Hello,

We sell home appliances under our own brand, online only. We want a laser-guided robot vacuum cleaner that also mops, to retail near €250. The factory cost must stay under €90. We plan on 60,000 a year.

It has to get under sofas and beds, so the body may be at most 360 mm across (soft brushes aside) and 110 mm high. Empty, it should weigh no more than 3 kg. It should travel at 0.25 m/s or more, cross 12 mm door sills and never fall down stairs. We advertise 2,500 Pa of suction, rated at the fan, and 65 dB(A). It should hold at least 200 ml of dust and 180 ml of water, 0.25 kg together.

Please use the battery pack that we already stock: 14.4 V, 5,200 mAh, 135 x 38 x 38 mm, 400 g. It must last 1.6 hours at a full power of 45 W. Our existing dock gives 19 V at 1 A and should refill it within 8 hours. The dock's two contacts stand 64 mm apart. They touch the underside 52 mm behind the nose, between 8 and 9 mm above the floor. Its infrared beam arrives 66 mm above the floor.

Every return costs us the margin on several sales. Most come from hair wound round brushes and wheels, or from a tired battery. Owners must be able to clean the brushes and any swivelling wheel without tools, and change the battery with a screwdriver. Parcels get thrown about; our carton limits the shock to 40 g, and the robot must arrive working. It also has to pass IEC 60335-2-2.

The maker is a contract moulder of plastic appliances with its own assembly line. It can saw and drill in jigs but has no machine shop, so metal parts must be bought in.

Regards,
Product manager

**Design reasoning**

**What the brief fixes**

- The pack holds 14.4 V x 5.2 Ah = 75 Wh. At 45 W that is 1.66 h, so there is almost no power to spare.
- With 0.25 kg in the box the robot weighs up to 2.95 kg, or 29 N. I size each drive wheel for half of that, 14.5 N.
- On a 65 mm wheel, a 12 mm sill puts the load 25.2 mm from the edge being climbed. That needs 14.5 x 0.0252 = 0.37 N m.
- In the carton, 40 g makes the pack press with 0.4 x 9.81 x 40 = 157 N.

**Placing the heavy things in a round body**

A round body can turn on the spot beside a wall. The two wheels stand near the middle, 222 mm apart, with a caster at the nose. The scanner needs a view all round, so it sits on the centre line above everything else.

| Choice | Alternative | Why the alternative loses |
|---|---|---|
| Pack across the front, 64 mm ahead of the axle | Pack as far behind the axle | In front, its 25 kg mm nearly cancels the 28 kg mm of the box's load (0.25 kg x 110 mm). Behind, the two add up to 53 and unload the caster |
| One rear drawer for dust and water | Separate bin and tank | A second wall and a gap take about 30 ml, leaving 190 ml of water, and need a second latch |
| Brushed wheel motor, four gear stages | Three stages | 60:1 then needs 3.9:1 a stage and a last wheel 33 mm across, not 20 |
| Brushed wheel motors | Brushless motors in the hubs | They save the gears but need costlier drivers; the €90 decides |

The body comes out 325 mm across. The deck's cover is 77 mm high and the turret 96 mm. Low furniture can therefore strike the turret alone, so its cap slides back 2.7 mm and works a switch.

**Drives: what is needed and what is there**

| Axis | Needed | Provided |
|---|---|---|
| Wheel | 0.37 N m on a sill; 0.25 m/s | 0.5 N m peak; 5,300 rpm / 59.8 = 89 rpm, or 0.30 m/s |
| Main roller | 0.06 N m at 1,200 rpm (estimate) = 7.5 W | 12 W motor, 6.9:1 |
| Side brush | 0.04 N m at 160 rpm (estimate) = 0.7 W | 1.5 W gearmotor |

At 0.5 N m the last wheel gear carries 49 N on teeth of module 0.7, 5.9 mm wide. With a form factor of about 0.3 that is 40 MPa: below acetal's yield of about 65, but too much for millions of turns. The motor driver therefore limits the current to 0.7 A, and the teeth's life at that peak needs an endurance run. One gear, the third, serves in both wheel drives and in the roller's, which saves a mould.

Each wheel runs in two 4 x 9 x 4 ball bearings, 6 mm apart between centres. The tyre's middle overhangs the first by 3 mm, so that bearing carries 14.5 x 9 / 6 = 22 N of weight. The last gear sits 5.35 mm beyond the second bearing and at peak torque loads it with 49 / cos 20° x 11.35 / 6 = 99 N, about half of what this size bears at rest.

**Keeping the wheels on the floor**

Each wheel sits on an arm that drops 25 mm. A 10.5 N spring acts 37.5 mm from the pivot and the tyre 55.5 mm from it, so the tyre pushes with 7.1 N. The two springs lift 14 N of the robot's 26 N. The arms therefore rest on their upper stops until a wheel loses the floor, and a fully dropped arm works a switch.

The arm is glass-filled nylon. Its pivot bore is drilled in a jig after moulding. Over a sleeve 21.5 mm long, 0.1 mm of play moves the axle end by only 0.26 mm.

At the nose, two skids beside the caster's roller slope from 3.5 up to 12.4 mm. A 12 mm sill is higher than the 10.5 mm radius of the roller, which could not climb it alone.

**Dirt, air and water**

The roller's head hangs on a pivot and lies on the floor by its own weight. It can rise 5 mm and sink 2 mm. Its curved neck sweeps past a fixed seat with a gap of 0.3 mm. A bellows would seal better but would hold the head up.

Air goes from a mouth 152 mm wide into the box, up through the filter and on to the fan. It leaves over foam wadding through a side vent. The fan stands on rubber grommets for the sake of the 65 dB(A).

The dust room is 131 x 46 mm and 38.5 mm high under the filter, or about 225 ml after draft and ribs. The tank takes 220 ml below its filling neck. A pump in the box feeds four outlets above the cloth.

**Hair, stairs and furniture**

- The guard opens by two latches and frees the roller. The side brushes and the caster pull off by hand.
- A collar of each arm reaches into the wheel hub and keeps hair from the bearings.
- Three infrared sensors look down near the rim: one at the nose, 146 mm ahead of the centre, and one 58 degrees to each side. At 0.3 m/s the caster reaches an edge 0.14 s after the nose sensor.
- The bumper moves 3.5 mm. Its two springs press with 2.2 N at rest and 4.2 N when pushed in.

**Materials and processes**

At 60,000 a year moulds pay for nearly every plastic part. General walls are 2 mm with 0.6 degrees of draft, and inside corners are rounded.

| Pieces | Material | Process and what it asks |
|---|---|---|
| Chassis, battery and wheel covers, wheel and brush housings, deck, ducts, box, mop plate, guard, wheel hubs | ABS | Injection moulded; notches lean 3 degrees where mould halves shut |
| Top shell, top cover, bumper, turret cap | PC-ABS | Injection moulded; tougher where the robot is struck |
| Arms and their lids | PA6-GF30 | Injection moulded; pivot bore drilled |
| Gears, side-brush hubs, caster fork, box latch, bearing cap | Acetal | Injection moulded; gates clear of the teeth |
| Roller's gear case, caster roller | PA6 | Injection moulded |
| Sensor windows, pump cover | PC | Injection moulded |
| Tyres | TPE | Moulded onto the hubs |
| Roller core | ABS | Extruded rod, sawn and drilled |
| Roller blades; guard lip | Natural rubber; EPDM | Moulded; cut from profile |
| Outlets, plug, cap, flap | Silicone | Moulded |
| Gaskets, pads, wadding | Foam | Die-cut |
| Axles, pivot pins, caster stem | Steel | Cold-headed, bought in |
| Springs; charging pads | Spring steel; brass | Coiled; stamped and nickel-plated; both bought in |

The scanner, fan, motors, pump, switches, filter and bearings are catalogue parts. A scanner of our own would not fit the cost.

**Wiring**

The main board lies above the pack, with sockets along its edges. Plugs that could do harm in a wrong socket differ in series or number of poles, so they do not fit there. A 6.3 A fuse protects the supply, and a power switch disconnects the pack. The box connects through four spring pins, which are dead unless the pump runs.

**Assembly and service**

1. Build the wheel modules, brush head and box on their own benches.
2. Fit sensors, switches and side drives to the chassis, then the brush head and the inner deck over it.
3. Add fan, ducts, board, scanner and wheel modules, and slide in the box.
4. Close with the top shell and the bumper.
5. From below, fit wheel covers, pack, battery cover, caster, roller, guard, side brushes and mop plate.

With the bumper and then the top shell off, a wheel module lifts out after three screws and two plugs; on the right, the leads that cross it are first moved clear. The pack comes out after two screws and one plug.

**Check against the brief**

| Target | Verdict |
|---|---|
| 360 mm across, 110 mm high | Met: 325 and 96 |
| 3 kg empty | Met: 2.7 kg |
| 0.25 m/s | Met: 0.30 at rated motor speed |
| 12 mm sills | To be tested; the torque suffices, but the grip is unproven: at the edge the tyre needs a friction of 25.2 / 20.5 = 1.2, more than plain TPE gives, so the tread must hook on or the wheel must grow. The belly, 10 mm above the floor, and the mop plate, at 3 mm, also have to slide over the sill |
| Stairs | To be tested; nothing looks down at the rear, so it may only back over floor that it has just crossed; from 0.3 m/s it must stop within 43 mm, and its braking is still to be calculated |
| 2,500 Pa at the fan | Met: rated 3,000 |
| 65 dB(A) | To be tested |
| 200 ml dust, 180 ml water, 0.25 kg | Met: about 225 and 220 ml; the wheels' load above includes the 0.25 kg |
| 1.6 h at 45 W | Missed if all run at their ratings: motors and fan take 45 W and the 5 V supply 6 W, so 75 / 51 = 1.47 h. Slowed to 2,500 Pa, the fan takes about 18 W, not 24, which brings the total back to 45 W and 1.66 h on paper; that limit must be set, then tested |
| Refill in 8 h | Met on paper: 5.2 Ah / 1.1 A = 4.7 h, plus the taper |
| Dock | Contacts met: pads 64 apart, 8.6 mm above the floor where the contacts touch. Beam open: its way in is clear at 66 mm, but its receivers are not drawn yet and must be added |
| Cleaning by hand, battery by screwdriver | Met |
| 40 g in the carton | To be tested; the turret cap stands on the shell, 2 mm clear of the scanner. The battery cover's hold on the pack's 157 N has to be worked out, and the carton must bear on the chassis: on the wheels, 530 N each would ruin their bearings |
| IEC 60335-2-2 | To be tested |
| No machine shop | Met: only sawing and drilling in jigs |
| €90 | Not costed; parts, moulds and assembly must be priced before release. Brushed motors, the shared gear, the single drawer and the bought scanner serve it |

Two trade-offs remain. The mop cloth cannot lift, so the owner pulls the plate off before the robot cleans rugs. The neck's open gap lets in some air that does not come from the floor.

design.py (build123d, millimetres) builds the pieces and their assembly, and ends with product, the parts list, where each made piece names the folder of its shop programs. Its other words: bodies: what moves as one, the first standing still; joins: how the copies of a body hold; joints: a tree, each at 0 in the pose drawn; after: joints that move first; holds_by: the pair that keeps a setting, or hand, or load; stops: copies that meet at the end of a range; couples: gears, screws, belts and cables; followers: pushed along until they touch; rolls: how it runs on the floor; springs: their two ends; cables: drawn only; order: each copy with the way it comes from, and how far; show: about six seconds of the product at work; set: formed after fitting; comes_out: pulls right out; along: threaded on before the wire is fixed; limbs: a latch, tab or flap that bends as part of its piece; yearly: how many are made in a year; spec: the ratings, loads, sizes and flows of such a product; drives: what moves each axis; tools: tool points with their payload. Part 1 of 5:

FILE: design.py
"""Round robot vacuum and mop with a laser scanner. The nose points to -y, and +x is the robot's left."""
from functools import cache
from math import acos, atan, atan2, copysign, cos, degrees, dist, pi, radians, sin, tan

from build123d import *


SIDES = (1, -1)  # left, right
WALL, THIN, SEAM, DRAFT = 2, 1.5, 0.2, 0.6
LEAN = tan(radians(DRAFT))
SHUT_OFF = 3  # the lean of a notch's edges, along which a mould's halves shut on each other
CORNER_R, THIN_CORNER_R, ROOT_R = WALL / 2, THIN / 2, WALL / 4  # inside corners of walls and of thin walls, and the roots of ribs and bosses
GATE_ROOM = 0.6  # the room that a relief leaves for the vestige of a moving piece's gate

# Thread-forming screws: diameter, length, head diameter, head height; pilot and clearance holes
SMALL_SCREW, SMALL_PILOT, SMALL_CLEAR, SMALL_BOSS = (2.2, 6.5, 4.2, 1.8), 1.7, 2.5, 5
SCREW, PILOT, CLEAR, BOSS = (2.6, 8, 4.9, 2.15), 2.05, 3, 5.8
LONG_SCREW = (2.6, 10, 4.9, 2.15)
SWITCH_SCREW, SWITCH_PILOT = (2, 10, 3.8, 1.66), 1.55
LUG = 1.4  # what a small screw clamps
RUN = 0.15  # play of a moulded bore on a steel pin
PIN_STRAY = 0.25  # how far a pin may lie from the middle of its slot

# Body
BUMPER_R, BODY_R, FRONT_R, HEIGHT, EDGE_R = 162.5, 158, 152, 96, 3
BELLY_Z, RIM_Z, SLOPE_R, RIM_R = 10, 17, 116, 142
FLOOR_Z, KERB_Z, RIB_Z = BELLY_Z + WALL, RIM_Z + WALL, 25
SEAM_Z, TOP_Z = 30, 75  # where chassis and top shell meet, and the shell's deck
CEILING_Z = TOP_Z - WALL
SHOULDER = ((130, -4.5), (170, 19.5))  # the step behind the bumper's ends
SHELL_SCREWS = (((65, -122), 8.5, 20.5), ((146, 15), 7.5, 44), ((112, 98), 7.5, 44))  # place, well, seat height
COVER_R, STEP_R, STEP_Z = 153, 146, 72.3  # top cover, and the ledge that the bumper rides on
VENT_Y, VENT_Z, VENT_PITCH = (57, 76), 50, 4.5
BUTTON, BUTTON_D, BUTTON_PLAY = (9.5, -100), 14, 0.4
POWER_ANGLE, POWER_R, POWER_CUTOUT = -116, 157.2, (13.6, 8.6)  # the power switch lies sunk in the wall

# Nose
CASTER_Y, WELL_D, WELL_Z, SOCKET_Z = -111, 42, 31, 41
TRAIL, CASTER_D, CASTER_W, FORK_D, FORK_Z, SKID_Z, STEM_D = 8.5, 21, 17, 39, 24, 3.5, 4
PAD_X, PAD_W, PAD_Y, PAD_T, PAD_LEG = 32, 15.5, (-120.5, -101), 0.4, 11
FOLD_Z, PAD_TAB = 16.5, 3.5  # the legs' ends are folded over two ribs inside
BEZEL_Z, BEZEL_KNEE, BEZEL_SLOPE = 9, -114, 15
CLIFF_R, CLIFF_ANGLES, CLIFF_SIZE, CLIFF_Z = 146, (0, 58, -58), (18, 6.4), (15, 28)

# Bumper
BUMPER_TRAVEL, BUMPER_Z, BUMPER_END = 3.5, 19.5, -5
SIDE_TRAVEL, SIDE_RISE = 2.2, 2.9  # a side hit slides the near tab in along a ramp, which sends that end back
STRIP_R, STRIP_SHIFT, STRIP_Z = 149, 1.5, 12.3
STRIP_SCREWS = ((158.6, 17.3), (158.6, 40.7), (159.6, 82.6))  # radius, angle from the nose
STRIP_PADS, STRIP_PAD_H = ((153, 25.2), (155, 76.7)), 0.8
STOP_X, STOP_Y, STOP_T = 154.1, -12, 4  # the strip's tabs, which run between lugs of the chassis
WINDOW_X, WINDOW_Z, BEAM_X, BEAM_Z = 100, (48, 71), 22, 69.5  # the dock's beam reaches its receivers, at z 66, from 30 degrees to each side
PLUNGER_D, SPRING_X, SPRING_Y, BUFFER_X = 3.6, 32, (-155, -136), (20, 72)
BUMP_SWITCH, BUMP_TURN = (44.6, -129.3, 27), 24  # each faces out along its radius, so that it feels a side hit too
SWITCH_HOLES, SWITCH_T, STUD_D = [(-3.25, 1.5), (3.25, 1.5)], 5.8, 1.95  # of a 12.8 x 5.8 x 6.5 subminiature microswitch, from the middle of its foot
LEVER_HINGE, LEVER_TIP, LEVER_SWING, LEVER_PRESS = (-5.2, 5.6), (6, 9.7), 14.3, 2.7  # it trips after 0.5 to 1.9 of that press
WALL_ANGLE, WALL_CUTOUT = -77, (13, 6)  # the wall sensor lies in the seam and looks out through a slot of the bumper

# Battery: eight 18650 cells
PACK, PACK_Y, BAY_Z = (135, 38, 38), -59, 52
COUPLER, COUPLER_SIZE = (14.5, -37.1, 17), (25, 5, 10)  # its plug, which lies behind it and comes out of the bay on slack leads
BATTERY_BAY = (69.5, -84, -34, 11.5)  # half width, front, rear, corner
LID_X, LID_Y, LID_EAR, LID_SCREW, TONGUE_X = 71, (-85.5, -32.5), (45.5, 62, -101.5), (54, -97), 35

# Side brushes
BRUSH, BRUSH_R, BRUSH_HUB_D, BRUSH_ANGLE = (98.3, -86.7), 78, 21, 188
DISH, DISH_R, DISH_Z = (93, -81), 29, 16.5
ARM_R, BRISTLE_SLOPE, BRISTLE_Z = 21.5, 6.7, 0.55
STAR_D, CLICK_Z = 6.9, 9.6  # the hub's drive, and the ledge behind which the shaft clicks
GEARMOTOR_ANGLE, GEARMOTOR_EARS, GEARMOTOR_Z = 220, (-18, 39), 26

# Wheel modules; places on their side faces are (y, z)
WHEEL_X, TYRE_D, TYRE_W, TREAD, BLOCKS, WHEEL_W, HUB_D = 111, 65, 15, 1.6, 30, 18, 57
AXLE, AXLE_D = (4.5, TYRE_D / 2), 4
OPENING_X, OPENING_Y = (100.5, 124, 138.3), (-30, 27.5, 43.5)
COVER_SCREWS = (((78, -62), 17.6), ((94.5, -22.5), 12.4), ((136, -43.5), 17.6))  # place, seat height
PIVOT, PIVOT_D, DROP = (-51, 23.5), 4, 26
WHEEL_MOTOR, HORN, SPRING_PEG, PEG_D = (-43.5, 43), (-44, 61), (14, 61), 4
ARM_X = (120.2, 122, 127.5, 133.3)  # inner face, floor, split line, outer face
ARM_SCREWS = ((-10.5, 22), (14, 45), (-51.4, 43))
ARM_NECK, ARM_RIM, ARM_RIB = ((-35, 33.2), 2.6), 1.8, ((-35, 30.9), 1.6, 6)  # where the arm's neck meets its gear case; its rim; end, width and height of the rib behind it
PIVOT_SLEEVE_D, PIVOT_BLOCK_X, PIVOT_BLOCK_R = 8, ARM_X[2] + SEAM, 4.1  # the arm's sleeve, and the housing's block that grips the pin
FRONT_FLANGE, SIDE_FLANGE = (133.5, -64), ((138.4, -55), (139.6, -50), (139.6, -40.5), (143, -25.5))  # corners (x, y) of the flanges that run from two of the housing's ears to that block, the second past the wall sensor
HOUSING_X, HOUSING_Y, HOUSING_Z = (100.7, 135, 137), (-59, 45.5), 69
HOUSING_SCREWS, EAR_Z = ((104.5, -64.5), (143.5, -6), (113, 51)), 26
WHEEL_STAGES = ((0.5, 12, 34), (0.5, 12, 34), (0.6, 12, 37), (0.7, 12, 29))  # module, pinion, wheel
SHIFT, BACKLASH, PIN_D = 0.3, 0.16, 2
BEARING = (4, 9, 4)  # ball bearing 684
BEARING_SEAT = BEARING[1] - 0.04
HUB_BEARING = (8, 12, 3.5)  # sealed ball bearing MR128

# Brush head
ROLLER, ROLLER_D, CORE_D, CORE_X, APEX_X = (43, 18.2), 36.4, 15.5, (-69.5, 76), 4.5
TUFT_D, TUFT_PITCH, TUFTS, TUFT_DEPTH, TWIST = 2.4, 5, 14, 4.2, 1.45  # TWIST: degrees a mm
GUARD_X, GUARD_Y, GUARD_Z = (-77.5, 95.3), (15.5, 72.5), 3.5
MOUTH_X, MOUTH_Y, FRAME_X = (-71.5, 80.5), (27, 58), (-75, 83.5)
LATCH_X, HOOK_X, HOOK_Y = (-53.3, 70.3), (-40.5, 49.7), 68.3
CATCH, GUARD_PLAY, GUARD_PEGS, GUARD_PEG_D = 1.5, 0.15, ((-28, 18.6), (37, 18.6)), 3  # what latches and hooks overlap; two pegs take the floor's drag
HEAD_PIVOT, FLOAT, SINK, TRUNNION_D = (4, 30.5), 7.5, 3, 4.4  # the head rises and sinks by these angles
HEAD_ARMS = ((-21, -1), (82.5, 1))  # x, and the side on which the trunnion stands
CHAMBER_R, THROAT_X, THROAT_Z, NECK_Y = 19.3, (-23.5, 32.5), (23, 35), 68
NECK_R, NECK_GAP, NECK_TOP = 69.2, 0.3, 44  # the neck's face is curved about the pivot, and sweeps past its seat without touching
INLET_Z, SEAT_Z, SEAT_RIM, SEAT_FLANGE = (24, 39), (18, 45.3), 3, 1.2  # the way on into the box, and the seat round it
CASE_X = (-78, -80, -90, -97.6)  # inner face, floor, split line, outer face
CASE_SCREWS, CASE_MOUNTS = ((-11.3, 30.5), (61.8, 18), (61.8, 29)), ((24, 19), (53, 28))
ROLLER_PINION, IDLER, SQUARE = 13, 22, 6.2  # teeth, teeth, drive square
CAP_X = (83.7, 89.7)

# Inner deck and what stands on it
DECK_Z = (45.5, 47.5)
DECK_SCREWS, DECK_SEAT_Z = ((55, -22), (-55, -22), (107, 83), (-112, 64)), 20
FAN, FAN_R, FAN_Z, FAN_EARS, FAN_EAR_Z = (58, 8), 34, (48, 60), (125, 235, 320), 52
INTAKE_Z, INTAKE_SCREWS = (61, 72.6), ((27, 49), (25.5, 61))
EXHAUST_Y, SILENCER_Y, EXHAUST_SCREWS, EXHAUST_EAR_Z = (48, 73), (56, 77), ((63, 61), (121, 82)), 54.5
SCANNER_Z, SCANNER_POST_R, TURRET_D, COLLAR_D, COLLAR_Z = 62, 36, 82, 90, 81
TURRET_LEG_R, TURRET_FOOT_D, FINGER_Y, FINGER_D, TURRET_SWITCH_Z = 37, 4.8, 36, 4, 64  # the cap slides back under low furniture, and a finger works a switch
SPEAKER, SPEAKER_D = (-68, 48), 28
BOARD_X, BOARD_Y, BOARD_Z, BOARD_T = 57, (-127, -47), 59.5, 1.6
BOARD_SCREWS = ((14, -122), (44, -62))
RADIO, AERIAL, AERIAL_SIZE = (-27, -105), (-78, 10), (9, 30)  # the Wi-Fi module on the board, and its aerial on the deck

# Dust and water box, and the mop plate under it
BULKHEAD_Y, BAY_X, LEDGE_X, LEDGE_Y = (76, 78.4), 95.7, 86, 82
BOX_X, BOX_Y, BOX_Z = 96, 81.2, 70.4  # at its rim
DUST_X, DUST_Y, FILTER_Z = (-55, 76), 129.5, (52.5, 61.5)
SEAL, SEAL_GAP = 2, 1.45  # the square foam ring round filter and lid, and the gap that it is squeezed into
FILL, FILL_D, CAP_T = (-75, 102), 14, 1.2
OUTLET_X, OUTLET_Z, CONTACT_X, CONTACT_Z = (32, 74), (61.8, 68.1), (81, 91), (63, 68.5)
TOWER_X, TOWER_Y, TOWER_Z, CATCH_Y, LATCH_TRAVEL = 8, (138.5, 155.3), 54, 145, 2.5
SCOOP_X, SCOOP_Y = 11, 149.5  # a finger reaches the latch from above, right over its spring
FLAP_Z, FLAP_HINGE_Z, FLAP_T, FLAP_STUD_D, FLAP_STUD_PITCH = (21.5, 49.5), 42, 0.6, 3, 22
PARTITION, RIDGE = 1.8, (0.6, 0.3)  # the tank's inner walls; width and height of the ridges that melt in its two welds
MANIFOLD_X, MANIFOLD_Y, MANIFOLD_Z, HOSE_X, HOSE_Z, NIPPLE_D = 75.5, (92, 124), 7.2, 3.3, 10, 3.2
MOP_X, MOP_Y, MOP_R, MOP_Z = 133, 71.3, 160.5, (3, 5.1)
NOZZLE_X, NOZZLE_Y, NOZZLE_HOLE = (32, 67.5), 100, (12, 7)
PLUG, PLUG_D, PUMP_SCREW = (43.3, 139.3), 15, (14.5, 145)


# ---------------------------------------------------------------- sketches and features
def polar(r, angle, about=(0, 0)):
    """The point at r from about, angle degrees from the first axis."""
    return about[0] + r * cos(radians(angle)), about[1] + r * sin(radians(angle))


def on_rim(r, angle):
    """The point at radius r, angle degrees from the nose toward +x."""
    return polar(r, angle - 90)


def both(*points):
    """Each point and its mirror image across the robot's centre line."""
    return [(side * x, y) for x, y in points for side in SIDES]


def facing_up(face):
    return face if face.normal_at().Z > 0 else -face


def outline(*corners):
    """A sketch through corners (x, y), or (x, y, radius) where one is rounded; a negative radius is a chamfer."""
    face = facing_up(Face(Wire.make_polygon([c[:2] for c in corners])))
    for radius in sorted({c[2] for c in corners if len(c) > 2 and c[2]}):
        spots = [Vector(*c[:2]) for c in corners if c[2:] == (radius,)]
        vertices = [v for v in face.vertices() if any((Vector(v) - s).length < 1e-6 for s in spots)]
        face = face.fillet_2d(radius, vertices) if radius > 0 else face.chamfer_2d(-radius, -radius, vertices)
    return facing_up(face)


def rect(x0, x1, y0, y1, r=0):
    return outline((x0, y0, r), (x1, y0, r), (x1, y1, r), (x0, y1, r))


def plate(at, w, h, r=0, angle=0):
    """A rectangle of w by h about a point, turned by angle."""
    return Pos(*at) * Rot(0, 0, angle) * rect(-w / 2, w / 2, -h / 2, h / 2, r)


def disc(at, d):
    return Pos(*at) * Face(Wire.make_circle(d / 2))


def ring(at, outer, inner):
    return disc(at, outer) - disc(at, inner)


def flatted(d, flat):
    """A round of diameter d with a flat so far from its axis."""
    return disc((0, 0), d) - rect(flat, d, -d, d)


def slot(a, b, w):
    """A round-ended slot of width w from a to b."""
    length, angle = dist(a, b), degrees(atan2(b[1] - a[1], b[0] - a[0]))
    r = w / 2
    edges = [Edge.make_line((0, -r), (length, -r)), Edge.make_three_point_arc((length, -r), (length + r, 0), (length, r)),
             Edge.make_line((length, r), (0, r)), Edge.make_three_point_arc((0, r), (-r, 0), (0, -r))]
    return Pos(*a) * Rot(0, 0, angle) * facing_up(Face(Wire(edges)))


def belt(circles, grow=0):
    """The outline of a taut band round circles (centre, radius) listed anticlockwise; a negative radius is a hollow."""
    circles = [(c, r + grow) for c, r in circles]
    normals = [degrees(atan2(b[1] - a[1], b[0] - a[0]) - acos((ra - rb) / dist(a, b))) for (a, ra), (b, rb) in zip(circles, circles[1:] + circles[:1])]
    edges = []
    for k, (centre, r) in enumerate(circles):
        before, after, (following, next_r) = normals[k - 1], normals[k], circles[(k + 1) % len(circles)]
        sweep_angle = (after - before) % 360 - (360 if r < 0 else 0)
        edges.append(Edge.make_three_point_arc(*(polar(r, before + sweep_angle * t, centre) for t in (0, 0.5, 1))))
        edges.append(Edge.make_line(polar(r, after, centre), polar(next_r, after, following)))
    return facing_up(Face(Wire(edges)))


def flipped(sketch):
    """The sketch mirrored across the centre line."""
    return [facing_up(f.mirror(Plane.YZ)) for f in faces_of(sketch)]


def paired(sketch):
    return faces_of(sketch) + flipped(sketch)


def faces_of(sketch):
    return [f for s in sketch for f in faces_of(s)] if isinstance(sketch, (list, tuple)) else list(sketch.faces())


def prisms(sketch, z0, z1, draft_angle=DRAFT, plane=Plane.XY):
    """The sketch, true to size at z0, drawn out to z1; its walls lean in by the draft on the way."""
    solids, way = [], (0, 0, copysign(1, z1 - z0))
    for face in faces_of(sketch):
        solid = Solid.extrude(Pos(0, 0, z0) * face, (0, 0, z1 - z0))
        if draft_angle:
            walls = [f for f in solid.faces() if f.bounding_box(optimal=False).size.Z > abs(z1 - z0) / 2]
            solid = solid.draft(walls, Plane((0, 0, z0), z_dir=way), draft_angle)
        solids.append(plane.location * solid)
    return solids


def prism(sketch, z0, z1, draft_angle=DRAFT, plane=Plane.XY):
    return prisms(sketch, z0, z1, draft_angle, plane)[0]


def crosswise(section, x0, x1, z0, z1, draft_angle=DRAFT):
    """The section (y, z) drawn from x0 to x1, between z0 and z1; its ends lean in by the draft from z0."""
    return prism(section, x0 - 1, x1 + 1, 0, Plane.YZ) & prism(rect(x0, x1, -200, 200), z0, z1, draft_angle)


def pad(sketch, z0, z1, draft_angle=DRAFT, plane=Plane.XY):
    """Feature: a drafted extrusion."""
    add(prisms(sketch, z0, z1, draft_angle, plane))


def pocket(sketch, z0, z1, draft_angle=DRAFT, plane=Plane.XY):
    """Feature: a drafted cut that opens at z0."""
    add(prisms(sketch, z0, z1, draft_angle, plane), mode=Mode.SUBTRACT)


def posts(points, d, z0, z1, draft_angle=DRAFT, plane=Plane.XY):
    return prisms([disc(p, d) for p in points], z0, z1, draft_angle, plane)


def bores(points, d, z0, z1, lead=0.0, draft_angle=0, plane=Plane.XY):
    """Round holes that open at z0, with a lead-in chamfer there."""
    way, r = copysign(1, z1 - z0), d / 2
    mouth = [(r + lead, z0), (r, z0 + way * lead)] if lead else [(r, z0)]
    tool = spun((0, z0), *mouth, (r - abs(z1 - z0) * tan(radians(draft_angle)), z1), (0, z1))
    return [plane.location * Pos(*p) * tool for p in points]


def journal_bore(at, d, z0, z1):
    """A running bore of diameter d at its middle, drafted from both ends."""
    middle = (z0 + z1) / 2
    return [s for end in (z0, z1) for s in bores([at], d + abs(z1 - z0) * LEAN, end, middle, 0.4, DRAFT)]


def bosses(*sizes, **options):
    """Feature: round bosses."""
    add(posts(*sizes, **options))


def holes(*sizes, **options):
    """Feature: round holes."""
    add(bores(*sizes, **options), mode=Mode.SUBTRACT)


def spun(*corners, start=180, arc=360):
    """The profile (r, z[, corner radius]) revolved about z."""
    return Solid.revolve(Rot(0, 0, start) * Plane.XZ.location * outline(*corners), arc, Axis.Z)


def level_faces(part, z):
    return part.faces().filter_by(Plane.XY).filter_by_position(Axis.Z, z - 0.001, z + 0.001)


def roots(part, z):
    """The edges along which walls stand on the part's floor at height z."""
    floors = level_faces(part, z)
    way = floors[0].normal_at().Z
    standing = {edge for face in part.faces() if way * (face.center().Z - z) > 0.01 for edge in face.edges()}
    return [edge for floor in floors for edge in floor.edges() if edge in standing]


def tub(sketch, z0, z1, r, draft_angle=DRAFT):
    """A drafted extrusion whose edge at z1 is rounded."""
    solid = prism(sketch, z0, z1, draft_angle)
    return solid.fillet(r, level_faces(solid, z1).edges())


def hollow(solid, r, mouth):
    """The room of a pocket that is open toward the direction mouth, with all its corners rounded."""
    def sharp(edge):
        a, b = [face.normal_at(edge @ 0.5) for face in solid.faces() if edge in face.edges()]
        return a.get_angle(b) > 20

    rim = solid.faces().sort_by(Axis((0, 0, 0), mouth))[-1].edges()
    return solid.fillet(r, [edge for edge in solid.edges() if edge not in rim and sharp(edge)])


def rounded(sketch, r):
    """The sketch with its sharp corners rounded."""
    face = sketch.face()
    edges = face.outer_wire().order_edges()
    sharp = [a @ 1 for a, b in zip(edges, edges[1:] + edges[:1]) if (a % 1).get_angle(b % 0) > 20]
    return facing_up(face.fillet_2d(r, [v for v in face.vertices() if any((Vector(v) - p).length < 1e-4 for p in sharp)]))


def pin_slots(places, datum, width, z0, z1, lead):
    """Seats for pins, with a lead-in at z0. They are long toward the pin that locates, so the distance between the pins may stray."""
    def plan(at, w):
        return slot(polar(PIN_STRAY, heading(at, datum), at), polar(-PIN_STRAY, heading(at, datum), at), w)

    return [prism(plan(at, width), z0, z1, 0) + prism(plan(at, width + 2 * lead), z0, z0 + copysign(lead, z1 - z0), 45) for at in places]


def block(x0, x1, y0, y1, z0, z1):
    return prism(rect(x0, x1, y0, y1), z0, z1, 0)


def remove(*solids):
    add(list(solids), mode=Mode.SUBTRACT)


def keep(solid):
    add(solid, mode=Mode.INTERSECT)


# ---------------------------------------------------------------- chassis and bottom covers
def edge_of_body(inset):
    """The body's edges are round outside, and chamfered inside to keep the wall even."""
    return 0.6 * (inset - EDGE_R) if inset else EDGE_R


def rear_zone(inset=0):
    """The plan behind the bumper's ends."""
    (x0, y0), (x1, y1) = [(x, y + 1.2 * inset) for x, y in SHOULDER]
    return outline((x0, y0), (x1, y1), (x1, 200), (-x1, 200), (-x1, y1), (-x0, y0))


@cache
def hull(lift=0, inset=0, top=SEAM_Z):
    """The chassis as one solid; lifted and set in, it is the room inside."""
    def side(r, z):
        return r - inset + (z - SEAM_Z) * LEAN, z

    belly, rim = BELLY_Z + lift, RIM_Z + lift
    dish = spun((0, 0), (DISH_R + 2, 0), (DISH_R + 2, BELLY_Z - 0.8), (DISH_R - 2.5, BELLY_Z + 1.2, 8), (DISH_R - 9, DISH_Z, 6), (0, DISH_Z), start=90)
    front = spun((0, belly), (SLOPE_R, belly, 40), (RIM_R, rim), (*side(FRONT_R, rim), CORNER_R if inset == WALL else 0), side(FRONT_R, top), (0, top), start=90)
    rear = spun((0, belly), (*side(BODY_R, belly), edge_of_body(inset)), side(BODY_R, top), (0, top), start=270)
    zone = prism(rear_zone(inset), top + 1, 0)
    rear, front = rear & zone, front - zone
    with BuildPart() as body:
        add([front, rear])
        remove(*[Pos(*p, lift) * dish for p in both(DISH)])
    return body.part


def wheel_cover_outline():
    x0, _, x2 = OPENING_X
    return outline((72.5, -67.5, 1.5), (130, -67.5, 2), (139.5, -48, 60), (143.5, -33, 20), (143.5, -22.5, 1.5), (x2, -22.5),
                   (x2, OPENING_Y[0], 5), (x0, OPENING_Y[0], 3), (x0, -18), (72.5, -18, 5))


def wheel_opening(grow=0):
    """The hole for the wheel together with that for its cover."""
    x0, x1, x2 = OPENING_X
    _, y1, y2 = OPENING_Y
    g, e = grow, grow + SEAM
    return outline((72.5 - e, -67.5 - e, 1.5 + e), (130 + 0.6 * e, -67.5 - e, 2 + e), (139.5 + e, -48 - 0.3 * e, 60), (143.5 + e, -33, 20),
                   (143.5 + e, -22.5 + e, 1.5), (x2 + g, -22.5 + e), (x2 + g, y1 + g, 6 + g), (x1 + g, y1 + g, 1.2), (x1 + g, y2 + g, 0.6),
                   (x0 - 1.15 * g, y2 + g, 0.6), (x0 - 1.15 * g, -18 + e), (72.5 - e, -18 + e, 5 + e))


def battery_cover_outline(grow=0):
    (front, rear), (x0, x1, ear), g = LID_Y, LID_EAR, grow
    half = [(x0 - g, front - g, 0.8), (x0 - g, ear - g, 5 + g), (x1 + g, ear - g, 5 + g), (x1 + g, front + 1 - 0.6 * g, 0.8),
            (LID_X + g, front + 6 - 0.6 * g, 11 + g), (LID_X + g, rear + g, 13 + g)]
    return outline(*half, *[(-x, y, r) for x, y, r in reversed(half)])


def battery_bay(grow=0):
    x, front, rear, r = BATTERY_BAY
    return rect(-x - grow, x + grow, front - grow, rear + grow, r + grow)


def cliff_sketches(w, h, r):
    return [plate(on_rim(CLIFF_R, a), w, h, r, a) for a in CLIFF_ANGLES]


def ramp(sketch, y, z, slope):
    """The sketch as a pad under the belly; its underside passes through (y, z) and rises toward the nose."""
    rise = tan(radians(slope))
    under = prism(outline((y + 30, z - 30 * rise), (y - 40, z + 40 * rise), (y - 40, -9), (y + 30, -9)), -90, 90, 0, Plane.YZ)
    return [s - under - hull(1, 1) for s in prisms(sketch, KERB_Z, BEZEL_Z)]


def gearmotor_screws():
    return both(*[polar(r, GEARMOTOR_ANGLE, BRUSH) for r in GEARMOTOR_EARS])


def pad_slots():
    """Where the charging pads' legs pass the floor."""
    return [plate(p, PAD_LEG + 0.3, 1.1) for p in both((PAD_X, PAD_Y[0] + 0.2), (PAD_X, PAD_Y[1] - 0.2))]


def on_bump_switch(u, v):
    """A point of the left bumper switch, from the middle of its foot."""
    return polar(u, BUMP_TURN, polar(v, BUMP_TURN - 90, BUMP_SWITCH))


PLUNGER_X, PLUNGER_Y = on_bump_switch(LEVER_TIP[0], LEVER_TIP[1] - LEVER_PRESS + PLUNGER_D / 2)  # the centre of its round tip, with the bumper pressed in


def spring_way(half, front, rear):
    """Round a bumper spring; it widens toward the bumper, which also moves sideways."""
    spread = 0.07 * (rear - front)
    return outline((SPRING_X - half - spread, front), (SPRING_X + half + spread, front), (SPRING_X + half, rear), (SPRING_X - half, rear))


def seam_notches(z):
    """Ways through the side wall, from the seam to the height z."""
    depth, play = copysign(1, z - SEAM_Z), PLUNGER_D / 2 + SIDE_TRAVEL
    springs = prisms(paired([spring_way(4, -158, SPRING_Y[1]), rect(PLUNGER_X - play, PLUNGER_X + play, -200, -136)]), z, SEAM_Z - depth, -SHUT_OFF)
    switch, sensor = [prism(plate(on_rim(r - 2, angle), w, 6, 0, angle), SEAM_Z + depth * h / 2, SEAM_Z - depth, -lean)
                      for r, angle, (w, h), lean in ((POWER_R, POWER_ANGLE, POWER_CUTOUT, 0), (FRONT_R + 1, WALL_ANGLE, WALL_CUTOUT, SHUT_OFF))]
    w, end = POWER_CUTOUT[0], SEAM_Z + depth * (POWER_CUTOUT[1] / 2 + 1.2)
    rebate = prism(plate(on_rim(POWER_R + 1, POWER_ANGLE), w + 2.1, 4, 0, POWER_ANGLE), end, SEAM_Z - depth, -SHUT_OFF)
    rebate &= prism(plate(on_rim(POWER_R + 2.95, POWER_ANGLE), 2 * w, 6, 0, POWER_ANGLE), SEAM_Z - depth, end)  # the bezel's seat leans with the wall
    return [*springs, switch + rebate, sensor]


def tongue_slots():
    return prisms(paired(rect(TONGUE_X - 6.5, TONGUE_X + 6.5, -38, -29.5)), FLOOR_Z, BAY_Z + 3, -SHUT_OFF)


def bay_mouth():
    """The room for the box; the ledges slope down and the walls lean out at their ends, and lead it in."""
    low, mouth = FLOOR_Z - 1.4, 122
    ledges = spun((0, 0), (BODY_R + 1, 0), (BODY_R + 1, low + 0.1), (BODY_R - 7, FLOOR_Z), (0, FLOOR_Z), start=270)
    room = prism(rect(-BAY_X, BAY_X, BULKHEAD_Y[1], mouth + 3, CORNER_R + 0.2), FLOOR_Z, TOP_Z, -DRAFT)
    room = room.fillet(CORNER_R, level_faces(room, FLOOR_Z).edges())
    slope = block(CORNER_R - BAY_X, BAY_X - CORNER_R, 100, mouth + 1, low, FLOOR_Z)
    return room + (slope + prism(rect(-BAY_X - 0.1, BAY_X + 0.1, mouth, 200), low, TOP_Z, -SHUT_OFF) - ledges)


def latch_recesses():
    return prisms([rect(x - 8.3, x + 8.3, 3, 16, 1.5) for x in LATCH_X], BELLY_Z - 1, FLOOR_Z + 2, SHUT_OFF)


def seat_outline(grow=0):
    return rect(THROAT_X[0] - SEAT_RIM - grow, THROAT_X[1] + SEAT_RIM + grow, SEAT_Z[0] - grow, SEAT_Z[1] + grow, 2 + grow)


def air_windows(inlet):
    """Sketches (x, z) of the three ways between robot and box: dirt in, clean air out, contacts."""
    return [inlet, rect(*OUTLET_X, *OUTLET_Z, 1.5), rect(*CONTACT_X, *CONTACT_Z)]


def bulkhead_windows():
    return air_windows(seat_outline(0.1))


def along_y(sketch, y0, y1, draft_angle=0):
    return prisms(sketch, -y0, -y1, draft_angle, Plane.XZ)


def floor_ribs():
    """Plans of the ribs that stiffen the level floor."""
    middle = [rect(-74, 98.6, -14.7, -13.3), *[rect(x - 0.7, x + 0.7, -33, -14) for x in (-46, -24, 0, 24, 46, 66)]]
    return [*middle, *paired([rect(97, 130, 89.8, 91.2), rect(97, 112, 110, 111.4)]), rect(95, 141, BULKHEAD_Y[0], BULKHEAD_Y[0] + 1.4)]


SWITCH_PEG, SWITCH_BOSS = [on_bump_switch(*p) for p in SWITCH_HOLES]


def caster_well():
    """The outside of the well, with the socket for the caster's stem on its roof."""
    r, roof = WELL_D / 2 + WALL, WELL_Z + WALL
    return spun((0, BELLY_Z), (r, BELLY_Z), (r - (roof - BELLY_Z) * LEAN, roof, WALL), (4.3, roof, CORNER_R), (4.2, SOCKET_Z), (0, SOCKET_Z))


def screw_towers(*screws):
    return [prism(disc(p, d + 3), BELLY_Z, z + WALL) for at, d, z in screws for p in both(at)]


def tray():
    """The chassis's floor and side wall."""
    spring_bed = spring_way(5.7, -153, SPRING_Y[1] + WALL) - [rect(SPRING_X + x0, SPRING_X + x1, -160, SPRING_Y[1] - 0.3) for x0, x1 in ((-3.7, -0.8), (0.8, 3.7))]
    with BuildPart() as body:
        # On the slope of the nose: the caster's well with its ribs, two screw towers, and the beds of the bumper's springs and switches
        add([Pos(0, CASTER_Y) * caster_well(), *screw_towers(SHELL_SCREWS[0])])
        pad(paired([rect(44.3, 45.7, -121.5, -85), rect(22, 45, -111.7, -110.3)]), FLOOR_Z - 0.5, RIB_Z)
        pad(paired(spring_bed), BELLY_Z, SEAM_Z - 0.5)
        pad(paired(belt([(SWITCH_PEG, 1.8), (SWITCH_BOSS, 2.5)])), BELLY_Z, BUMP_SWITCH[2])
        keep(hull(1, 1, TOP_Z))
        add(hull() - hull(WALL, WALL, SEAM_Z + 1))
        fillet(body.edges(Select.NEW), ROOT_R)
    return body.part


def battery_room():
    """The bay, less the eight ribs that hold the pack."""
    _, front, rear, _ = BATTERY_BAY
    ribs = [rect(x - 0.9, x + 0.9, *ys) for x in (-52, -16, 16, 52) for ys in ((front - 0.5, PACK_Y - 19.2), (PACK_Y + 19.2, rear + 0.5))]
    with BuildPart() as room:
        add(tub(battery_bay(), BELLY_Z, BAY_Z, CORNER_R))
        pocket(ribs, BAY_Z + 0.5, 24)
        fillet(room.edges(Select.NEW), ROOT_R)
    return room.part


def make_chassis():
    caster, towers = [(0, CASTER_Y)], [(p, d, z) for at, d, z in SHELL_SCREWS for p in both(at)]
    (cliff_w, cliff_h), switch_z = CLIFF_SIZE, BUMP_SWITCH[2]
    bezel = paired(outline((17, -120.5), (24, -124, 4), (43, -124, 5), (43, -98, 5), (23, -98, 4), (17, -101.5)))
    right, left, case = GUARD_X[0] - 0.8, GUARD_X[1] + 0.5, CASE_X[3] - 0.5
    head_opening = outline((right, 14.3, 1), (left, 14.3, 1), (left, 73.5), (right, 73.5), (right, 62.3), (case, 62.3, 1), (case, 29.9, 1), (right, 29.9))
    head_room = [rect(case, right + 1, 12, 31.5), *[rect(x - 10.8, x + 10.8, 8.3, 15) for x in LATCH_X]]
    stop, back, inmost = STOP_Y + 0.05, STOP_Y + STOP_T + BUMPER_TRAVEL + SEAM, STOP_X - SIDE_TRAVEL
    bumper_guide = rect(150.4, 157.4, STOP_Y - WALL, back + WALL) - outline((STOP_X + 0.3, stop), (160, stop), (160, back), (inmost, back), (inmost, stop + SIDE_RISE + 0.4))
    cradles = [x + side * 3 for x, side in HEAD_ARMS]
    lugs = [(at, seat + LUG, foot) for (at, seat), foot in zip(COVER_SCREWS, ((73, -67), (96.5, -18.2), (141, -45.5)))]
    with BuildPart() as chassis:
        # Kerbs, wells, ribs and bosses that grow from the floor, with rounded roots
        pad(disc((0, 0), 2 * BUMPER_R + 30), BELLY_Z, FLOOR_Z, 0)
        pad([*paired(wheel_opening(WALL)), *paired(plate((141, SHELL_SCREWS[1][0][1]), 3, 7))], BELLY_Z, KERB_Z)
        pad(rect(-BAY_X - 2.4, BAY_X + 2.4, BULKHEAD_Y[0], 140, CORNER_R + WALL), FLOOR_Z - 0.5, CEILING_Z - SEAM)
        add(screw_towers(*SHELL_SCREWS[1:]))
        add(posts(gearmotor_screws() + both(HOUSING_SCREWS[2]), BOSS, BELLY_Z, EAR_Z) + posts(DECK_SCREWS, BOSS, BELLY_Z, DECK_SEAT_Z))
        pad(floor_ribs(), FLOOR_Z - 0.5, RIB_Z)
        pad([plate((x, HEAD_PIVOT[0]), 2.6, 11) for x in cradles], FLOOR_Z - 0.5, HEAD_PIVOT[1] + 4.5)
        fillet(roots(chassis.part, FLOOR_Z), ROOT_R)
        bosses(both(HOUSING_SCREWS[1]), BOSS, BELLY_Z, EAR_Z)
        add(tub(battery_bay(WALL), BELLY_Z, BAY_Z + WALL, CORNER_R + WALL))
        add(prism(battery_cover_outline(WALL), BELLY_Z, SEAM_Z, 0) - hull(2 * WALL, 1))
        bosses(both(LID_SCREW), 11.5, BELLY_Z, FLOOR_Z + LUG + WALL)
        pad(cliff_sketches(cliff_w + 3.4, cliff_h + 3.4, 2), RIM_Z, CLIFF_Z[1])
        pad(paired([plate((PAD_X, y), PAD_LEG - 2, 1.5) for y in (PAD_Y[0] + 1.6, PAD_Y[1] - 1.6)]), BELLY_Z, FOLD_Z)
        pad([rect(x - 10, x + 10, 1.3, 8.2) for x in LATCH_X], BELLY_Z, FLOOR_Z + 3.7)
        keep(hull(1, 1) + prism(disc((0, 3), 2 * FRONT_R + 1), SEAM_Z - 1, TOP_Z))
        add(tray())
        # Under it: ramps before the caster, bezels of the charging pads, frames of the cliff windows, the bar behind the guard
        add([*ramp(paired(outline((20, -122), (41, -122), (45, -134), (15, -140))), -124, 11.9, 16.5),
             *ramp(outline((-22.5, -121), (-15, -140.6), (15, -140.6), (22.5, -121)), -124, 10.8, 18.5),
             *ramp(bezel, BEZEL_KNEE, BEZEL_Z, BEZEL_SLOPE),
             *prisms(cliff_sketches(cliff_w + 3, cliff_h + 3, 2), RIM_Z + 0.5, CLIFF_Z[0]),
             prism(outline((73.6, BELLY_Z + 0.5), (73.7, 7, 0.3), (76.7, 7, 0.3), (76.8, BELLY_Z + 0.5)), -80, 97.5, 0, Plane.YZ)])
        # The battery's bay, the seat of its cover and two finger dimples
        remove(prism(battery_cover_outline(SEAM), 0, SEAM_Z, 0) - hull(WALL, 1, SEAM_Z + 1))
        remove(battery_room(), *bores(both(LID_SCREW), 8.2, BELLY_Z, FLOOR_Z + LUG), *tongue_slots())
        remove(*[Pos(x, y, BELLY_Z - 18.8) * Solid.make_sphere(20) for x, y in both((PAD_X, LID_Y[0]))])
        # Openings for the wheels, the caster, the brushes, the sensors and the screws
        remove(*prisms(paired(wheel_opening()), BELLY_Z - 1, KERB_Z, 0.5),
               tub(disc(*caster, WELL_D), BEZEL_Z - 1, WELL_Z, CORNER_R),
               *bores(both(BRUSH), 26.5, BELLY_Z, KERB_Z + 1),
               *prisms(cliff_sketches(cliff_w, cliff_h, 1), CLIFF_Z[0] - 0.5, CLIFF_Z[1] + 0.5, -DRAFT),
               *[prism(disc(p, d), BELLY_Z - 1, z) for p, d, z in towers],
               prism(head_opening, BELLY_Z - 1, FLOOR_Z + 1, 0), *prisms(head_room, FLOOR_Z + 1, FLOOR_Z - 0.7, 0), *latch_recesses(),
               *prisms(pad_slots(), BEZEL_Z - 1, KERB_Z, 0))
        # The bay for the box, with its ledges and the ways through the bulkhead
        remove(bay_mouth(), prism(rect(-LEDGE_X, LEDGE_X, LEDGE_Y, 200, 4), BELLY_Z - 1, FLOOR_Z + 1, 0),
               *along_y(bulkhead_windows(), BULKHEAD_Y[0] - 1, BULKHEAD_Y[1] + 1), *seam_notches(SEAM_Z - 3.7))
        # Wheel well walls, bumper stops, spring seats and switch pegs
        add([*prisms(paired(rect(98.4, 100.5, -21.5, 44)), KERB_Z, HOUSING_Z - 4),
             *prisms(paired(bumper_guide), SEAM_Z, BUMPER_Z + 0.5),
             *prisms(paired(rect(SPRING_X - 5.4, SPRING_X + 5.4, SPRING_Y[1], SPRING_Y[1] + 1.7)), SEAM_Z - 4, SEAM_Z + 5),
             *posts(both(SWITCH_PEG), STUD_D, switch_z - 0.5, switch_z + 3)])
        # Screw bosses that reach into the openings or stand on roofs
        add([*[s for at, z, foot in lugs for s in prisms(paired(slot(at, foot, 4.4)), z, max(z + WALL, KERB_Z)) + posts(both(at), SMALL_BOSS, z, z + 6)],
             *prisms(paired(Pos(*HOUSING_SCREWS[0]) * rect(-2.2, 2.2, -5, 0)), KERB_Z, KERB_Z + 2.5, 0),
             *posts(both(HOUSING_SCREWS[0]), BOSS, KERB_Z, EAR_Z), *posts(both(LID_SCREW), SMALL_BOSS, FLOOR_Z + 3, 20.5),
             *posts(both(BOARD_SCREWS[0]), 5.4, WELL_Z + 1, BOARD_Z), *posts(both(BOARD_SCREWS[1]), SMALL_BOSS, BAY_Z + 1, BOARD_Z)])
        # Holes in the bosses, and the cradles' slots
        remove(*[s for at, z, _ in lugs for s in bores(both(at), SMALL_PILOT, z, z + 6, 0.3)],
               *bores(both(LID_SCREW), SMALL_PILOT, FLOOR_Z + LUG, 19.3, 0.3), *journal_bore(*caster, STEM_D + RUN, WELL_Z, SOCKET_Z),
               *bores(both(SWITCH_BOSS), SWITCH_PILOT, switch_z, switch_z - 5, 0.3),
               *[s for p, _, z in towers for s in bores([p], CLEAR, z, z + WALL)], *bores(gearmotor_screws() + both(*HOUSING_SCREWS), PILOT, EAR_Z, EAR_Z - 6.6, 0.3),
               *bores(DECK_SCREWS, PILOT, DECK_SEAT_Z, FLOOR_Z, 0.3), *bores(both(*BOARD_SCREWS), SMALL_PILOT, BOARD_Z, BAY_Z + WALL - 0.4, 0.3),
               *[prism(slot(HEAD_PIVOT, (HEAD_PIVOT[0], 45), TRUNNION_D + SEAM), x - 2, x + 2, 0, Plane.YZ) for x in cradles])
    return chassis.part


def skin(sketch):
    """The part of the belly's wall that lies within the sketch."""
    return (prism(sketch, 0, SEAM_Z - 1, 0) & hull()) - hull(WALL, 1)


def tongue_profile():
    rear = LID_Y[1]
    return outline((rear - 4.5, FLOOR_Z - 0.5), (rear, FLOOR_Z - 0.5), (rear, FLOOR_Z + 0.1), (rear + 2.6, FLOOR_Z + 0.1),
                   (rear + 2.6, FLOOR_Z + 1.2), (rear + 1, FLOOR_Z + 1.8), (rear - 4.4, FLOOR_Z + 1.8))


def make_battery_cover():
    with BuildPart() as cover:
        add(skin(battery_cover_outline()))
        bosses(both(LID_SCREW), 7.8, FLOOR_Z - 0.5, FLOOR_Z + LUG, 0)
        add([prism(tongue_profile(), x - 5.5, x + 5.5, 0, Plane.YZ) for x in (TONGUE_X, -TONGUE_X)])
        pocket(plate((0, PACK_Y), PACK[0] + 1, PACK[1] - 8), FLOOR_Z, KERB_Z, 0)  # a flat bed for the pack
        holes(both(LID_SCREW), 5.4, BELLY_Z - 1, FLOOR_Z)
        holes(both(LID_SCREW), SMALL_CLEAR, BELLY_Z, KERB_Z)
    return cover.part


@cache
def make_left_wheel_cover():
    with BuildPart() as cover:
        add(skin(wheel_cover_outline()))
        add([prism(disc(at, 8.3), BELLY_Z, seat + LUG) & hull(0.7, 1) for at, seat in COVER_SCREWS])
        for at, seat in COVER_SCREWS:
            holes([at], 5.7, BELLY_Z - 1, seat, draft_angle=DRAFT)
            holes([at], SMALL_CLEAR, BELLY_Z, SEAM_Z)
        keep(prism(wheel_cover_outline(), BELLY_Z - 1, SEAM_Z, 0.5))
    return cover.part


def other_hand(part, plane):
    with BuildPart() as twin:
        add(part.mirror(plane))
    return twin.part


def make_right_wheel_cover():
    return other_hand(make_left_wheel_cover(), Plane.YZ)


def pad_path(top):
    """Corners (y, z) of the charging pad's inner face, from the top of the rear leg to that of the front leg."""
    front, rear = PAD_Y[0] + PAD_T, PAD_Y[1] - PAD_T
    return [(rear, top), (rear, BEZEL_Z), (BEZEL_KNEE, BEZEL_Z), (front, BEZEL_Z + (BEZEL_KNEE - front) * tan(radians(BEZEL_SLOPE))), (front, top)]


def pad_along(path):
    """The pad's strip, bent along a path with a radius of its own thickness."""
    normals = [Vector(a[1] - b[1], b[0] - a[0]).normalized() for a, b in zip(path, path[1:])]
    outer = [Vector(*p) + (m + n) * (PAD_T / (1 + m.dot(n))) for p, m, n in zip(path, normals[:1] + normals, normals + normals[-1:])]
    radii = [0, *[PAD_T] * (len(path) - 2), 0]
    section = outline(*[(*p, r) for p, r in zip(path, radii)], *[(p.X, p.Y, 2 * r) for p, r in zip(outer[::-1], radii)])
    face = rect(-PAD_W / 2, PAD_W / 2, PAD_Y[0] + 1, PAD_Y[1] - 1, 2)
    with BuildPart() as contact:
        pad(section, -PAD_W, PAD_W, 0, Plane.YZ)
        keep(prism(face, 0, FLOOR_Z, 0) + block(-PAD_LEG / 2, PAD_LEG / 2, PAD_Y[0] - 1, PAD_Y[1] + 1, 0, SEAM_Z))
    return contact.part


def make_charging_pad():
    path = pad_path(FOLD_Z)
    return pad_along([(path[0][0] - PAD_TAB, FOLD_Z), *path, (path[-1][0] + PAD_TAB, FOLD_Z)])


def make_cliff_window():
    """A cup of infrared-passing plastic; z is the robot's."""
    (w, h), (z0, z1) = CLIFF_SIZE, CLIFF_Z
    with BuildPart() as window:
        pad(plate((0, 0), w - RUN, h - RUN, 1), z0 + 0.5, z1, -DRAFT)
        pad(plate((0, 0), w + 3, h + 0.3, 1), z1, z1 + 1.2, 0)
        pocket(plate((0, 0), 15.8, 4.2, 0.3), z1 + 1.2, z0 + 2)
        pocket([plate((x, 0), 6.4, 3.2, 0.3) for x in (-4.4, 4.4)], z0 + 0.5, z0 + 0.8, 0)
    return window.part

# ---------------------------------------------------------------- caster
def make_caster_fork():
    """Built about its swivel axis."""
    r, half = FORK_D / 2, CASTER_W / 2 + 0.7
    slot_front = outline((-half, 30), (-half, -4.5, 1.2), (0, -7.5, 14), (half, -4.5, 1.2), (half, 30))
    slot_walls = outline((-half - 1.7, 30), (-half - 1.7, -5.8), (0, -9.3, 15), (half + 1.7, -5.8), (half + 1.7, 30))
    with BuildPart() as fork:
        add(spun((0, 8), (r - 0.8, 8, 13), (r, FORK_Z), (0, FORK_Z), start=90))
        remove(spun((0, 10), (r - 2.7, 10, 11), (r - 2, FORK_Z), (0, FORK_Z), start=90) - prism(slot_walls, 5, FORK_Z + 1))
        lugs = [lug & prism(disc((0, 0), FORK_D - 0.4), FORK_Z, 0) for lug in prisms(paired(outline((half - 1, 1), (15.3, 3, 5), (15.3, 12.2, 1), (half - 1, 12.2))), FORK_Z - 0.5, 7.6)]
        bowl = spun((0, 14), (r - 2.2, 14, 4), (r - 1, FORK_Z + 1), (0, FORK_Z + 1), start=90)
        add([lug - bowl for lug in lugs])
        # Two skids lift the nose, so that a step meets the roller low down
        skid = outline((TRAIL - 2.9, 14), (TRAIL - 3, SKID_Z, 1), (0.5, SKID_Z, 4), (-12, 12.4), (-11.9, 14))
        add([crosswise(skid, x - 0.75, x + 0.75, 14, 0) for x in (half + 1, -half - 1)])
        remove(tub(slot_front, 5, FORK_Z - 1.7, THIN_CORNER_R))
        remove(Pos(0, 7.2) * spun((12, 5), (23, 5), (23, 11.2), (12, 8.6), start=210, arc=120) & prism(rect(-half, half, -20, 0), 5, 13))  # the bevel ahead of the roller
        pocket(paired(rect(half - 1, 13, TRAIL - 2.6, TRAIL + 2.2)), 7, 12.3)
        bosses([(0, 0)], 8.4, FORK_Z - 0.5, WELL_Z)
        fillet(roots(fork.part, FORK_Z), THIN_CORNER_R)
        holes([(0, 0)], STEM_D - 0.06, FORK_Z - 1.7, WELL_Z, 0.3)
        holes([(TRAIL, CASTER_D / 2)], PIN_D - 0.04, -20, 20, plane=Plane.YZ)
    return fork.part


def make_caster_roller():
    r, half = CASTER_D / 2, CASTER_W / 2
    with BuildPart() as roller:
        with BuildSketch(Plane.XZ):
            with BuildLine():
                ThreePointArc((r - 2.2, -half), (r, 0), (r - 2.2, half))
                Polyline((r - 2.2, half), (0, half), (0, -half), (r - 2.2, -half))
            make_face()
        revolve(axis=Axis.Z)
        for end in SIDES:
            pocket(ring((0, 0), 13.6, 5.4), end * half, end * 1.2)
        holes([(0, 0)], PIN_D + RUN, half, -half, 0.3)
    return roller.part


def stem_profile():
    """(r, z) of the headed caster stem, before its groove is rolled."""
    z0, z1, r = FORK_Z - 1.7, SOCKET_Z + 2.6, STEM_D / 2
    return [(0, z0 - 1.2), (3, z0 - 1.2), (3.25, z0 - 0.95), (3.25, z0), (r, z0), (r, z1 - 0.4), (r - 0.4, z1), (0, z1)]


STEM_GROOVE = (3.2, SOCKET_Z - 0.1, SOCKET_Z + 0.5)  # its grip ring springs open above the socket, so a hand pulls the caster out


def make_caster_stem():
    with BuildPart() as stem:
        add(spun(*stem_profile()))
        pocket(ring((0, 0), 6, STEM_GROOVE[0]), *STEM_GROOVE[1:], 0)
    return stem.part


# ---------------------------------------------------------------- side brushes
def bristle_frame(angle):
    """x runs along a bundle, from the brush's axis out and down to the floor."""
    return Rot(0, 0, angle) * Pos(0, 0, BRISTLE_Z + BRUSH_R * tan(radians(BRISTLE_SLOPE))) * Rot(0, BRISTLE_SLOPE, 0)


@cache
def make_bristles():
    """A flat bundle of nylon filaments, fused at its root."""
    with BuildPart() as bundle:
        with BuildSketch(Plane.YZ.offset(ARM_R)):
            with GridLocations(0.8, 1, 6, 1):
                Circle(0.55)
        extrude(amount=BRUSH_R + 0.4 - ARM_R)
        add(block(ARM_R - 7, ARM_R + 0.5, -2.3, 2.3, -0.6, 0.6))
    return bundle.part


def brush_star(d):
    """The six-lobed drive of a side brush."""
    return outline(*[polar(d / 2 * k, 60 * n + a) for n in range(6) for k, a in ((1, -11), (1, 11), (0.74, 19), (0.74, 41))])


def make_side_brush():
    r, waist = BRUSH_HUB_D / 2, BRISTLE_Z + (BRUSH_R - BRUSH_HUB_D / 2) * tan(radians(BRISTLE_SLOPE))
    arm = outline((8, -1.1), (16.5, -1.1), (18, -1.7), (ARM_R, -1.7), (ARM_R, 1.7), (8, 1.7))
    with BuildPart() as hub:
        add(spun((0, 5.4), (r - 3.2, 5.4, 6), (r, waist - 1.2, 1), (r, waist), (r - 0.2, DISH_Z), (0, DISH_Z), start=60))
        add([bristle_frame(a) * along_y(Pos(0, -0.3) * arm, -3.2, 3.2)[0] for a in (0, 120, 240)])
        pocket(ring((0, 0), 17.4, 10.2), DISH_Z, 8.2)
        holes([(0, 0)], 8.6, 5.4, 6.6, 0.3)
        pocket(brush_star(STAR_D + 1.1), 6, CLICK_Z, 0)
        pocket(brush_star(STAR_D), DISH_Z, 5, 0)
        pocket(rect(-1.3, 1.3, -3.3, 3.3), DISH_Z, 5, 0)  # two ribs are left out where the shaft's prongs close
        remove(*[bristle_frame(a) * block(ARM_R - 7, ARM_R + 0.5, -2.3, 2.3, -0.6, 0.6) for a in (0, 120, 240)])
    return hub.part


# ---------------------------------------------------------------- gears
def gear_outline(module, teeth, shift):
    """Involute teeth of 20 degrees, the first on the x axis."""
    pitch, pressure = module * teeth / 2, radians(20)
    base, root, tip = pitch * cos(pressure), pitch + module * (shift - 1.25), pitch + module * (shift + 1)
    thickness = module * (pi / 2 + 2 * shift * tan(pressure) - BACKLASH / 2)

    def flank(r):
        angle = acos(min(base / r, 1))
        return r, degrees(thickness / (2 * pitch) + tan(pressure) - pressure - tan(angle) + angle)

    start = max(base, root)
    low, middle, high = flank(start), flank(start + 0.42 * (tip - start)), flank(tip)
    edges = []
    for k in range(teeth):
        at = 360 * k / teeth
        for way in (-1, 1):
            edges.append(Edge.make_three_point_arc(*[polar(r, at + way * a) for r, a in (low, middle, high)]))
            if root < base:
                edges.append(Edge.make_line(polar(root, at + way * low[1]), polar(base, at + way * low[1])))
        edges.append(Edge.make_line(polar(tip, at - high[1]), polar(tip, at + high[1])))
        edges.append(Edge.make_line(polar(root, at + low[1]), polar(root, at + 360 / teeth - low[1])))
    return facing_up(Face(Wire(edges)))


def centres(module, driver, follower, shifts=0):
    """The centre distance of two gears whose profile shifts add up to shifts."""
    angle = pressure = radians(20)
    involute = tan(pressure) - pressure + 2 * shifts * tan(pressure) / (driver + follower)
    for _ in range(100):
        angle = atan(involute + angle)
    return round(module * (driver + follower) / 2 * cos(pressure) / cos(angle), 2)


def heading(a, b):
    return degrees(atan2(b[1] - a[1], b[0] - a[0]))


def between(a, to_a, b, to_b):
    """The point at those distances from a and b, on the upper side of the line between them."""
    span = dist(a, b)
    return polar(to_a, heading(a, b) + degrees(acos((to_a ** 2 + span ** 2 - to_b ** 2) / (2 * to_a * span))), a)


def in_mesh(places, stages):
    """How each shaft of a train is turned so that its teeth stand in the gaps of the one before."""
    turns = [0]
    for a, b, (_, driver, follower) in zip(places, places[1:], stages):
        line = heading(a, b)
        turns.append(line + 180 + 180 / follower - (turns[-1] - line) * driver / follower)
    return turns


FIRST_GEAR = polar(centres(*WHEEL_STAGES[0]), 5, WHEEL_MOTOR)
SECOND_GEAR = polar(centres(*WHEEL_STAGES[1]), 0, FIRST_GEAR)
THIRD_GEAR = between(SECOND_GEAR, centres(*WHEEL_STAGES[2]), AXLE, centres(*WHEEL_STAGES[3]))
WHEEL_TRAIN = [WHEEL_MOTOR, FIRST_GEAR, SECOND_GEAR, THIRD_GEAR, AXLE]
GEAR_ROOM = (ARM_X[1] + 0.2, ARM_X[3] - THIN - 0.1)
GEAR_W = GEAR_ROOM[1] - GEAR_ROOM[0]
PLANES = (3, 6.3)  # where the three planes of mesh meet, from a gear's inner end
FIRST_FOOT, SECOND_FOOT, IDLER_FOOT = 1.6, PLANES[0] + 0.25, 3  # these gears stand so high on the pedestals that hold their pins
GEAR_GATE_R = 4  # from a gear's axis to the gate on its face
ROLLER_STAGES = ((0.6, ROLLER_PINION, IDLER), (0.6, IDLER, WHEEL_STAGES[2][2]), WHEEL_STAGES[3])
ROLLER_GEAR = polar(centres(*ROLLER_STAGES[2]), 145, ROLLER)
IDLER_GEAR = between(HEAD_PIVOT, centres(*ROLLER_STAGES[0], SHIFT), ROLLER_GEAR, centres(*ROLLER_STAGES[1], -SHIFT))  # the idler has no shift
WHEEL_SHAFT, ROLLER_SHAFT = (2, 0.5), (2.3, 0.65)  # the motors' shafts: diameter, and from the axis to the flat
ROLLER_TRAIN = [HEAD_PIVOT, IDLER_GEAR, ROLLER_GEAR, ROLLER]


def pinion_of(stage):
    return gear_outline(stage[0], stage[1], SHIFT)


def wheel_of(stage):
    return gear_outline(stage[0], stage[2], -SHIFT)


def make_motor_pinion():
    with BuildPart() as gear:
        pad(pinion_of(WHEEL_STAGES[0]), 0, PLANES[0], 0)
        pocket(flatted(WHEEL_SHAFT[0] - 0.04, WHEEL_SHAFT[1]), 0, PLANES[0], 0)
        holes([(0, 0)], WHEEL_SHAFT[0] - 0.04, 0, 0.3, 0.25)
    return gear.part


def make_first_gear():
    with BuildPart() as gear:
        pad(wheel_of(WHEEL_STAGES[0]), 0, PLANES[0] - 0.25, 0)
        pad(pinion_of(WHEEL_STAGES[1]), PLANES[0] - 0.25, PLANES[1], 0)
        bosses([(0, 0)], 4, PLANES[1], GEAR_W)
        holes([(0, 0)], 4.7, 0, FIRST_FOOT, 0.2)
        holes([(0, 0)], PIN_D + RUN, FIRST_FOOT, GEAR_W, 0.3)
    return gear.part


def make_second_gear():
    with BuildPart() as gear:
        pad(wheel_of(WHEEL_STAGES[1]), SECOND_FOOT, PLANES[1] - 0.25, 0)
        pad(pinion_of(WHEEL_STAGES[2]), PLANES[1] - 0.25, GEAR_W, 0)
        holes([(0, 0)], PIN_D + RUN, SECOND_FOOT, GEAR_W, 0.3)
    return gear.part


def make_third_gear():
    """Serves in both wheel drives and in the roller's."""
    with BuildPart() as gear:
        pad(pinion_of(WHEEL_STAGES[3]), 0, PLANES[1] + 0.25, 0)
        pad(wheel_of(WHEEL_STAGES[2]), PLANES[1] + 0.25, GEAR_W, 0)
        holes([(0, 0)], PIN_D + RUN, 0, GEAR_W, 0.3)
    return gear.part


def make_output_gear():
    width = PLANES[1] - 0.2
    with BuildPart() as gear:
        pad(wheel_of(WHEEL_STAGES[3]), 0.2, width, 0)
        pocket(ring((0, 0), 14, 7.2), width, 2.8)
        bosses([(0, 0)], 5.4, 0.2, -0.2, 0)
        holes([(0, 0)], AXLE_D - 0.58, -0.2, width, 0.3)
    return gear.part


def make_roller_pinion():
    with BuildPart() as gear:
        pad(pinion_of(ROLLER_STAGES[0]), PLANES[1] - 0.5, GEAR_W + 0.3, 0)
        pocket(flatted(ROLLER_SHAFT[0] - 0.04, ROLLER_SHAFT[1]), PLANES[1] - 0.5, GEAR_W + 0.3, 0)
        holes([(0, 0)], ROLLER_SHAFT[0] - 0.04, PLANES[1] - 0.5, PLANES[1] - 0.15, 0.3)
    return gear.part


def make_idler():
    with BuildPart() as gear:
        pad(gear_outline(ROLLER_STAGES[0][0], IDLER, 0), PLANES[1] + 0.25, GEAR_W, 0)
        bosses([(0, 0)], 4.6, PLANES[1] + 0.25, IDLER_FOOT)
        holes([(0, 0)], PIN_D + RUN, IDLER_FOOT, GEAR_W, 0.3)
    return gear.part


ROLLER_GEAR_X = CASE_X[1] - 0.2  # the roller's gears are built from here toward -x
HUB_BEARING_X = CASE_X[0] - 0.7  # this bearing lies against a lip of the case, and reaches into the gear
DRIVE_D, DRIVE_LENGTH, SQUARE_DEPTH = 11.6, 5.9, 3.8  # the roller's driven end


def make_roller_gear():
    """It runs in a ball bearing on either side of its teeth."""
    width, shoulder, nose = PLANES[1] - 0.2, GEAR_W + 1.2, ROLLER_GEAR_X - CORE_X[0] + DRIVE_LENGTH + 0.2
    r, seat = HUB_BEARING[0] / 2, ROLLER_GEAR_X - HUB_BEARING_X + HUB_BEARING[2]
    with BuildPart() as gear:
        pad(wheel_of(WHEEL_STAGES[3]), 0, width, 0)
        pocket(ring((0, 0), 14, 5), width, seat + 2.4)
        holes([(0, 0)], 15.3, 0, seat + 0.4)
        add(spun((0, width), (2.5, width), (2.4, shoulder), (2.02, shoulder), (2.02, shoulder + 3.7), (1.7, shoulder + 4), (0, shoulder + 4)))
        add(spun((0, nose), (r - 0.1, nose), (r - 0.07, seat - HUB_BEARING[2] - 0.3), (r + 0.02, seat - HUB_BEARING[2]), (r + 0.02, seat), (r + 0.6, seat), (r + 0.6, seat + 1), (0, seat + 1)))
        pad(plate((0, 0), SQUARE, SQUARE, 1.3), nose, nose - SQUARE_DEPTH, 2)
        holes([(0, 0)], 3.4, nose - SQUARE_DEPTH, seat, draft_angle=DRAFT)
    return gear.part
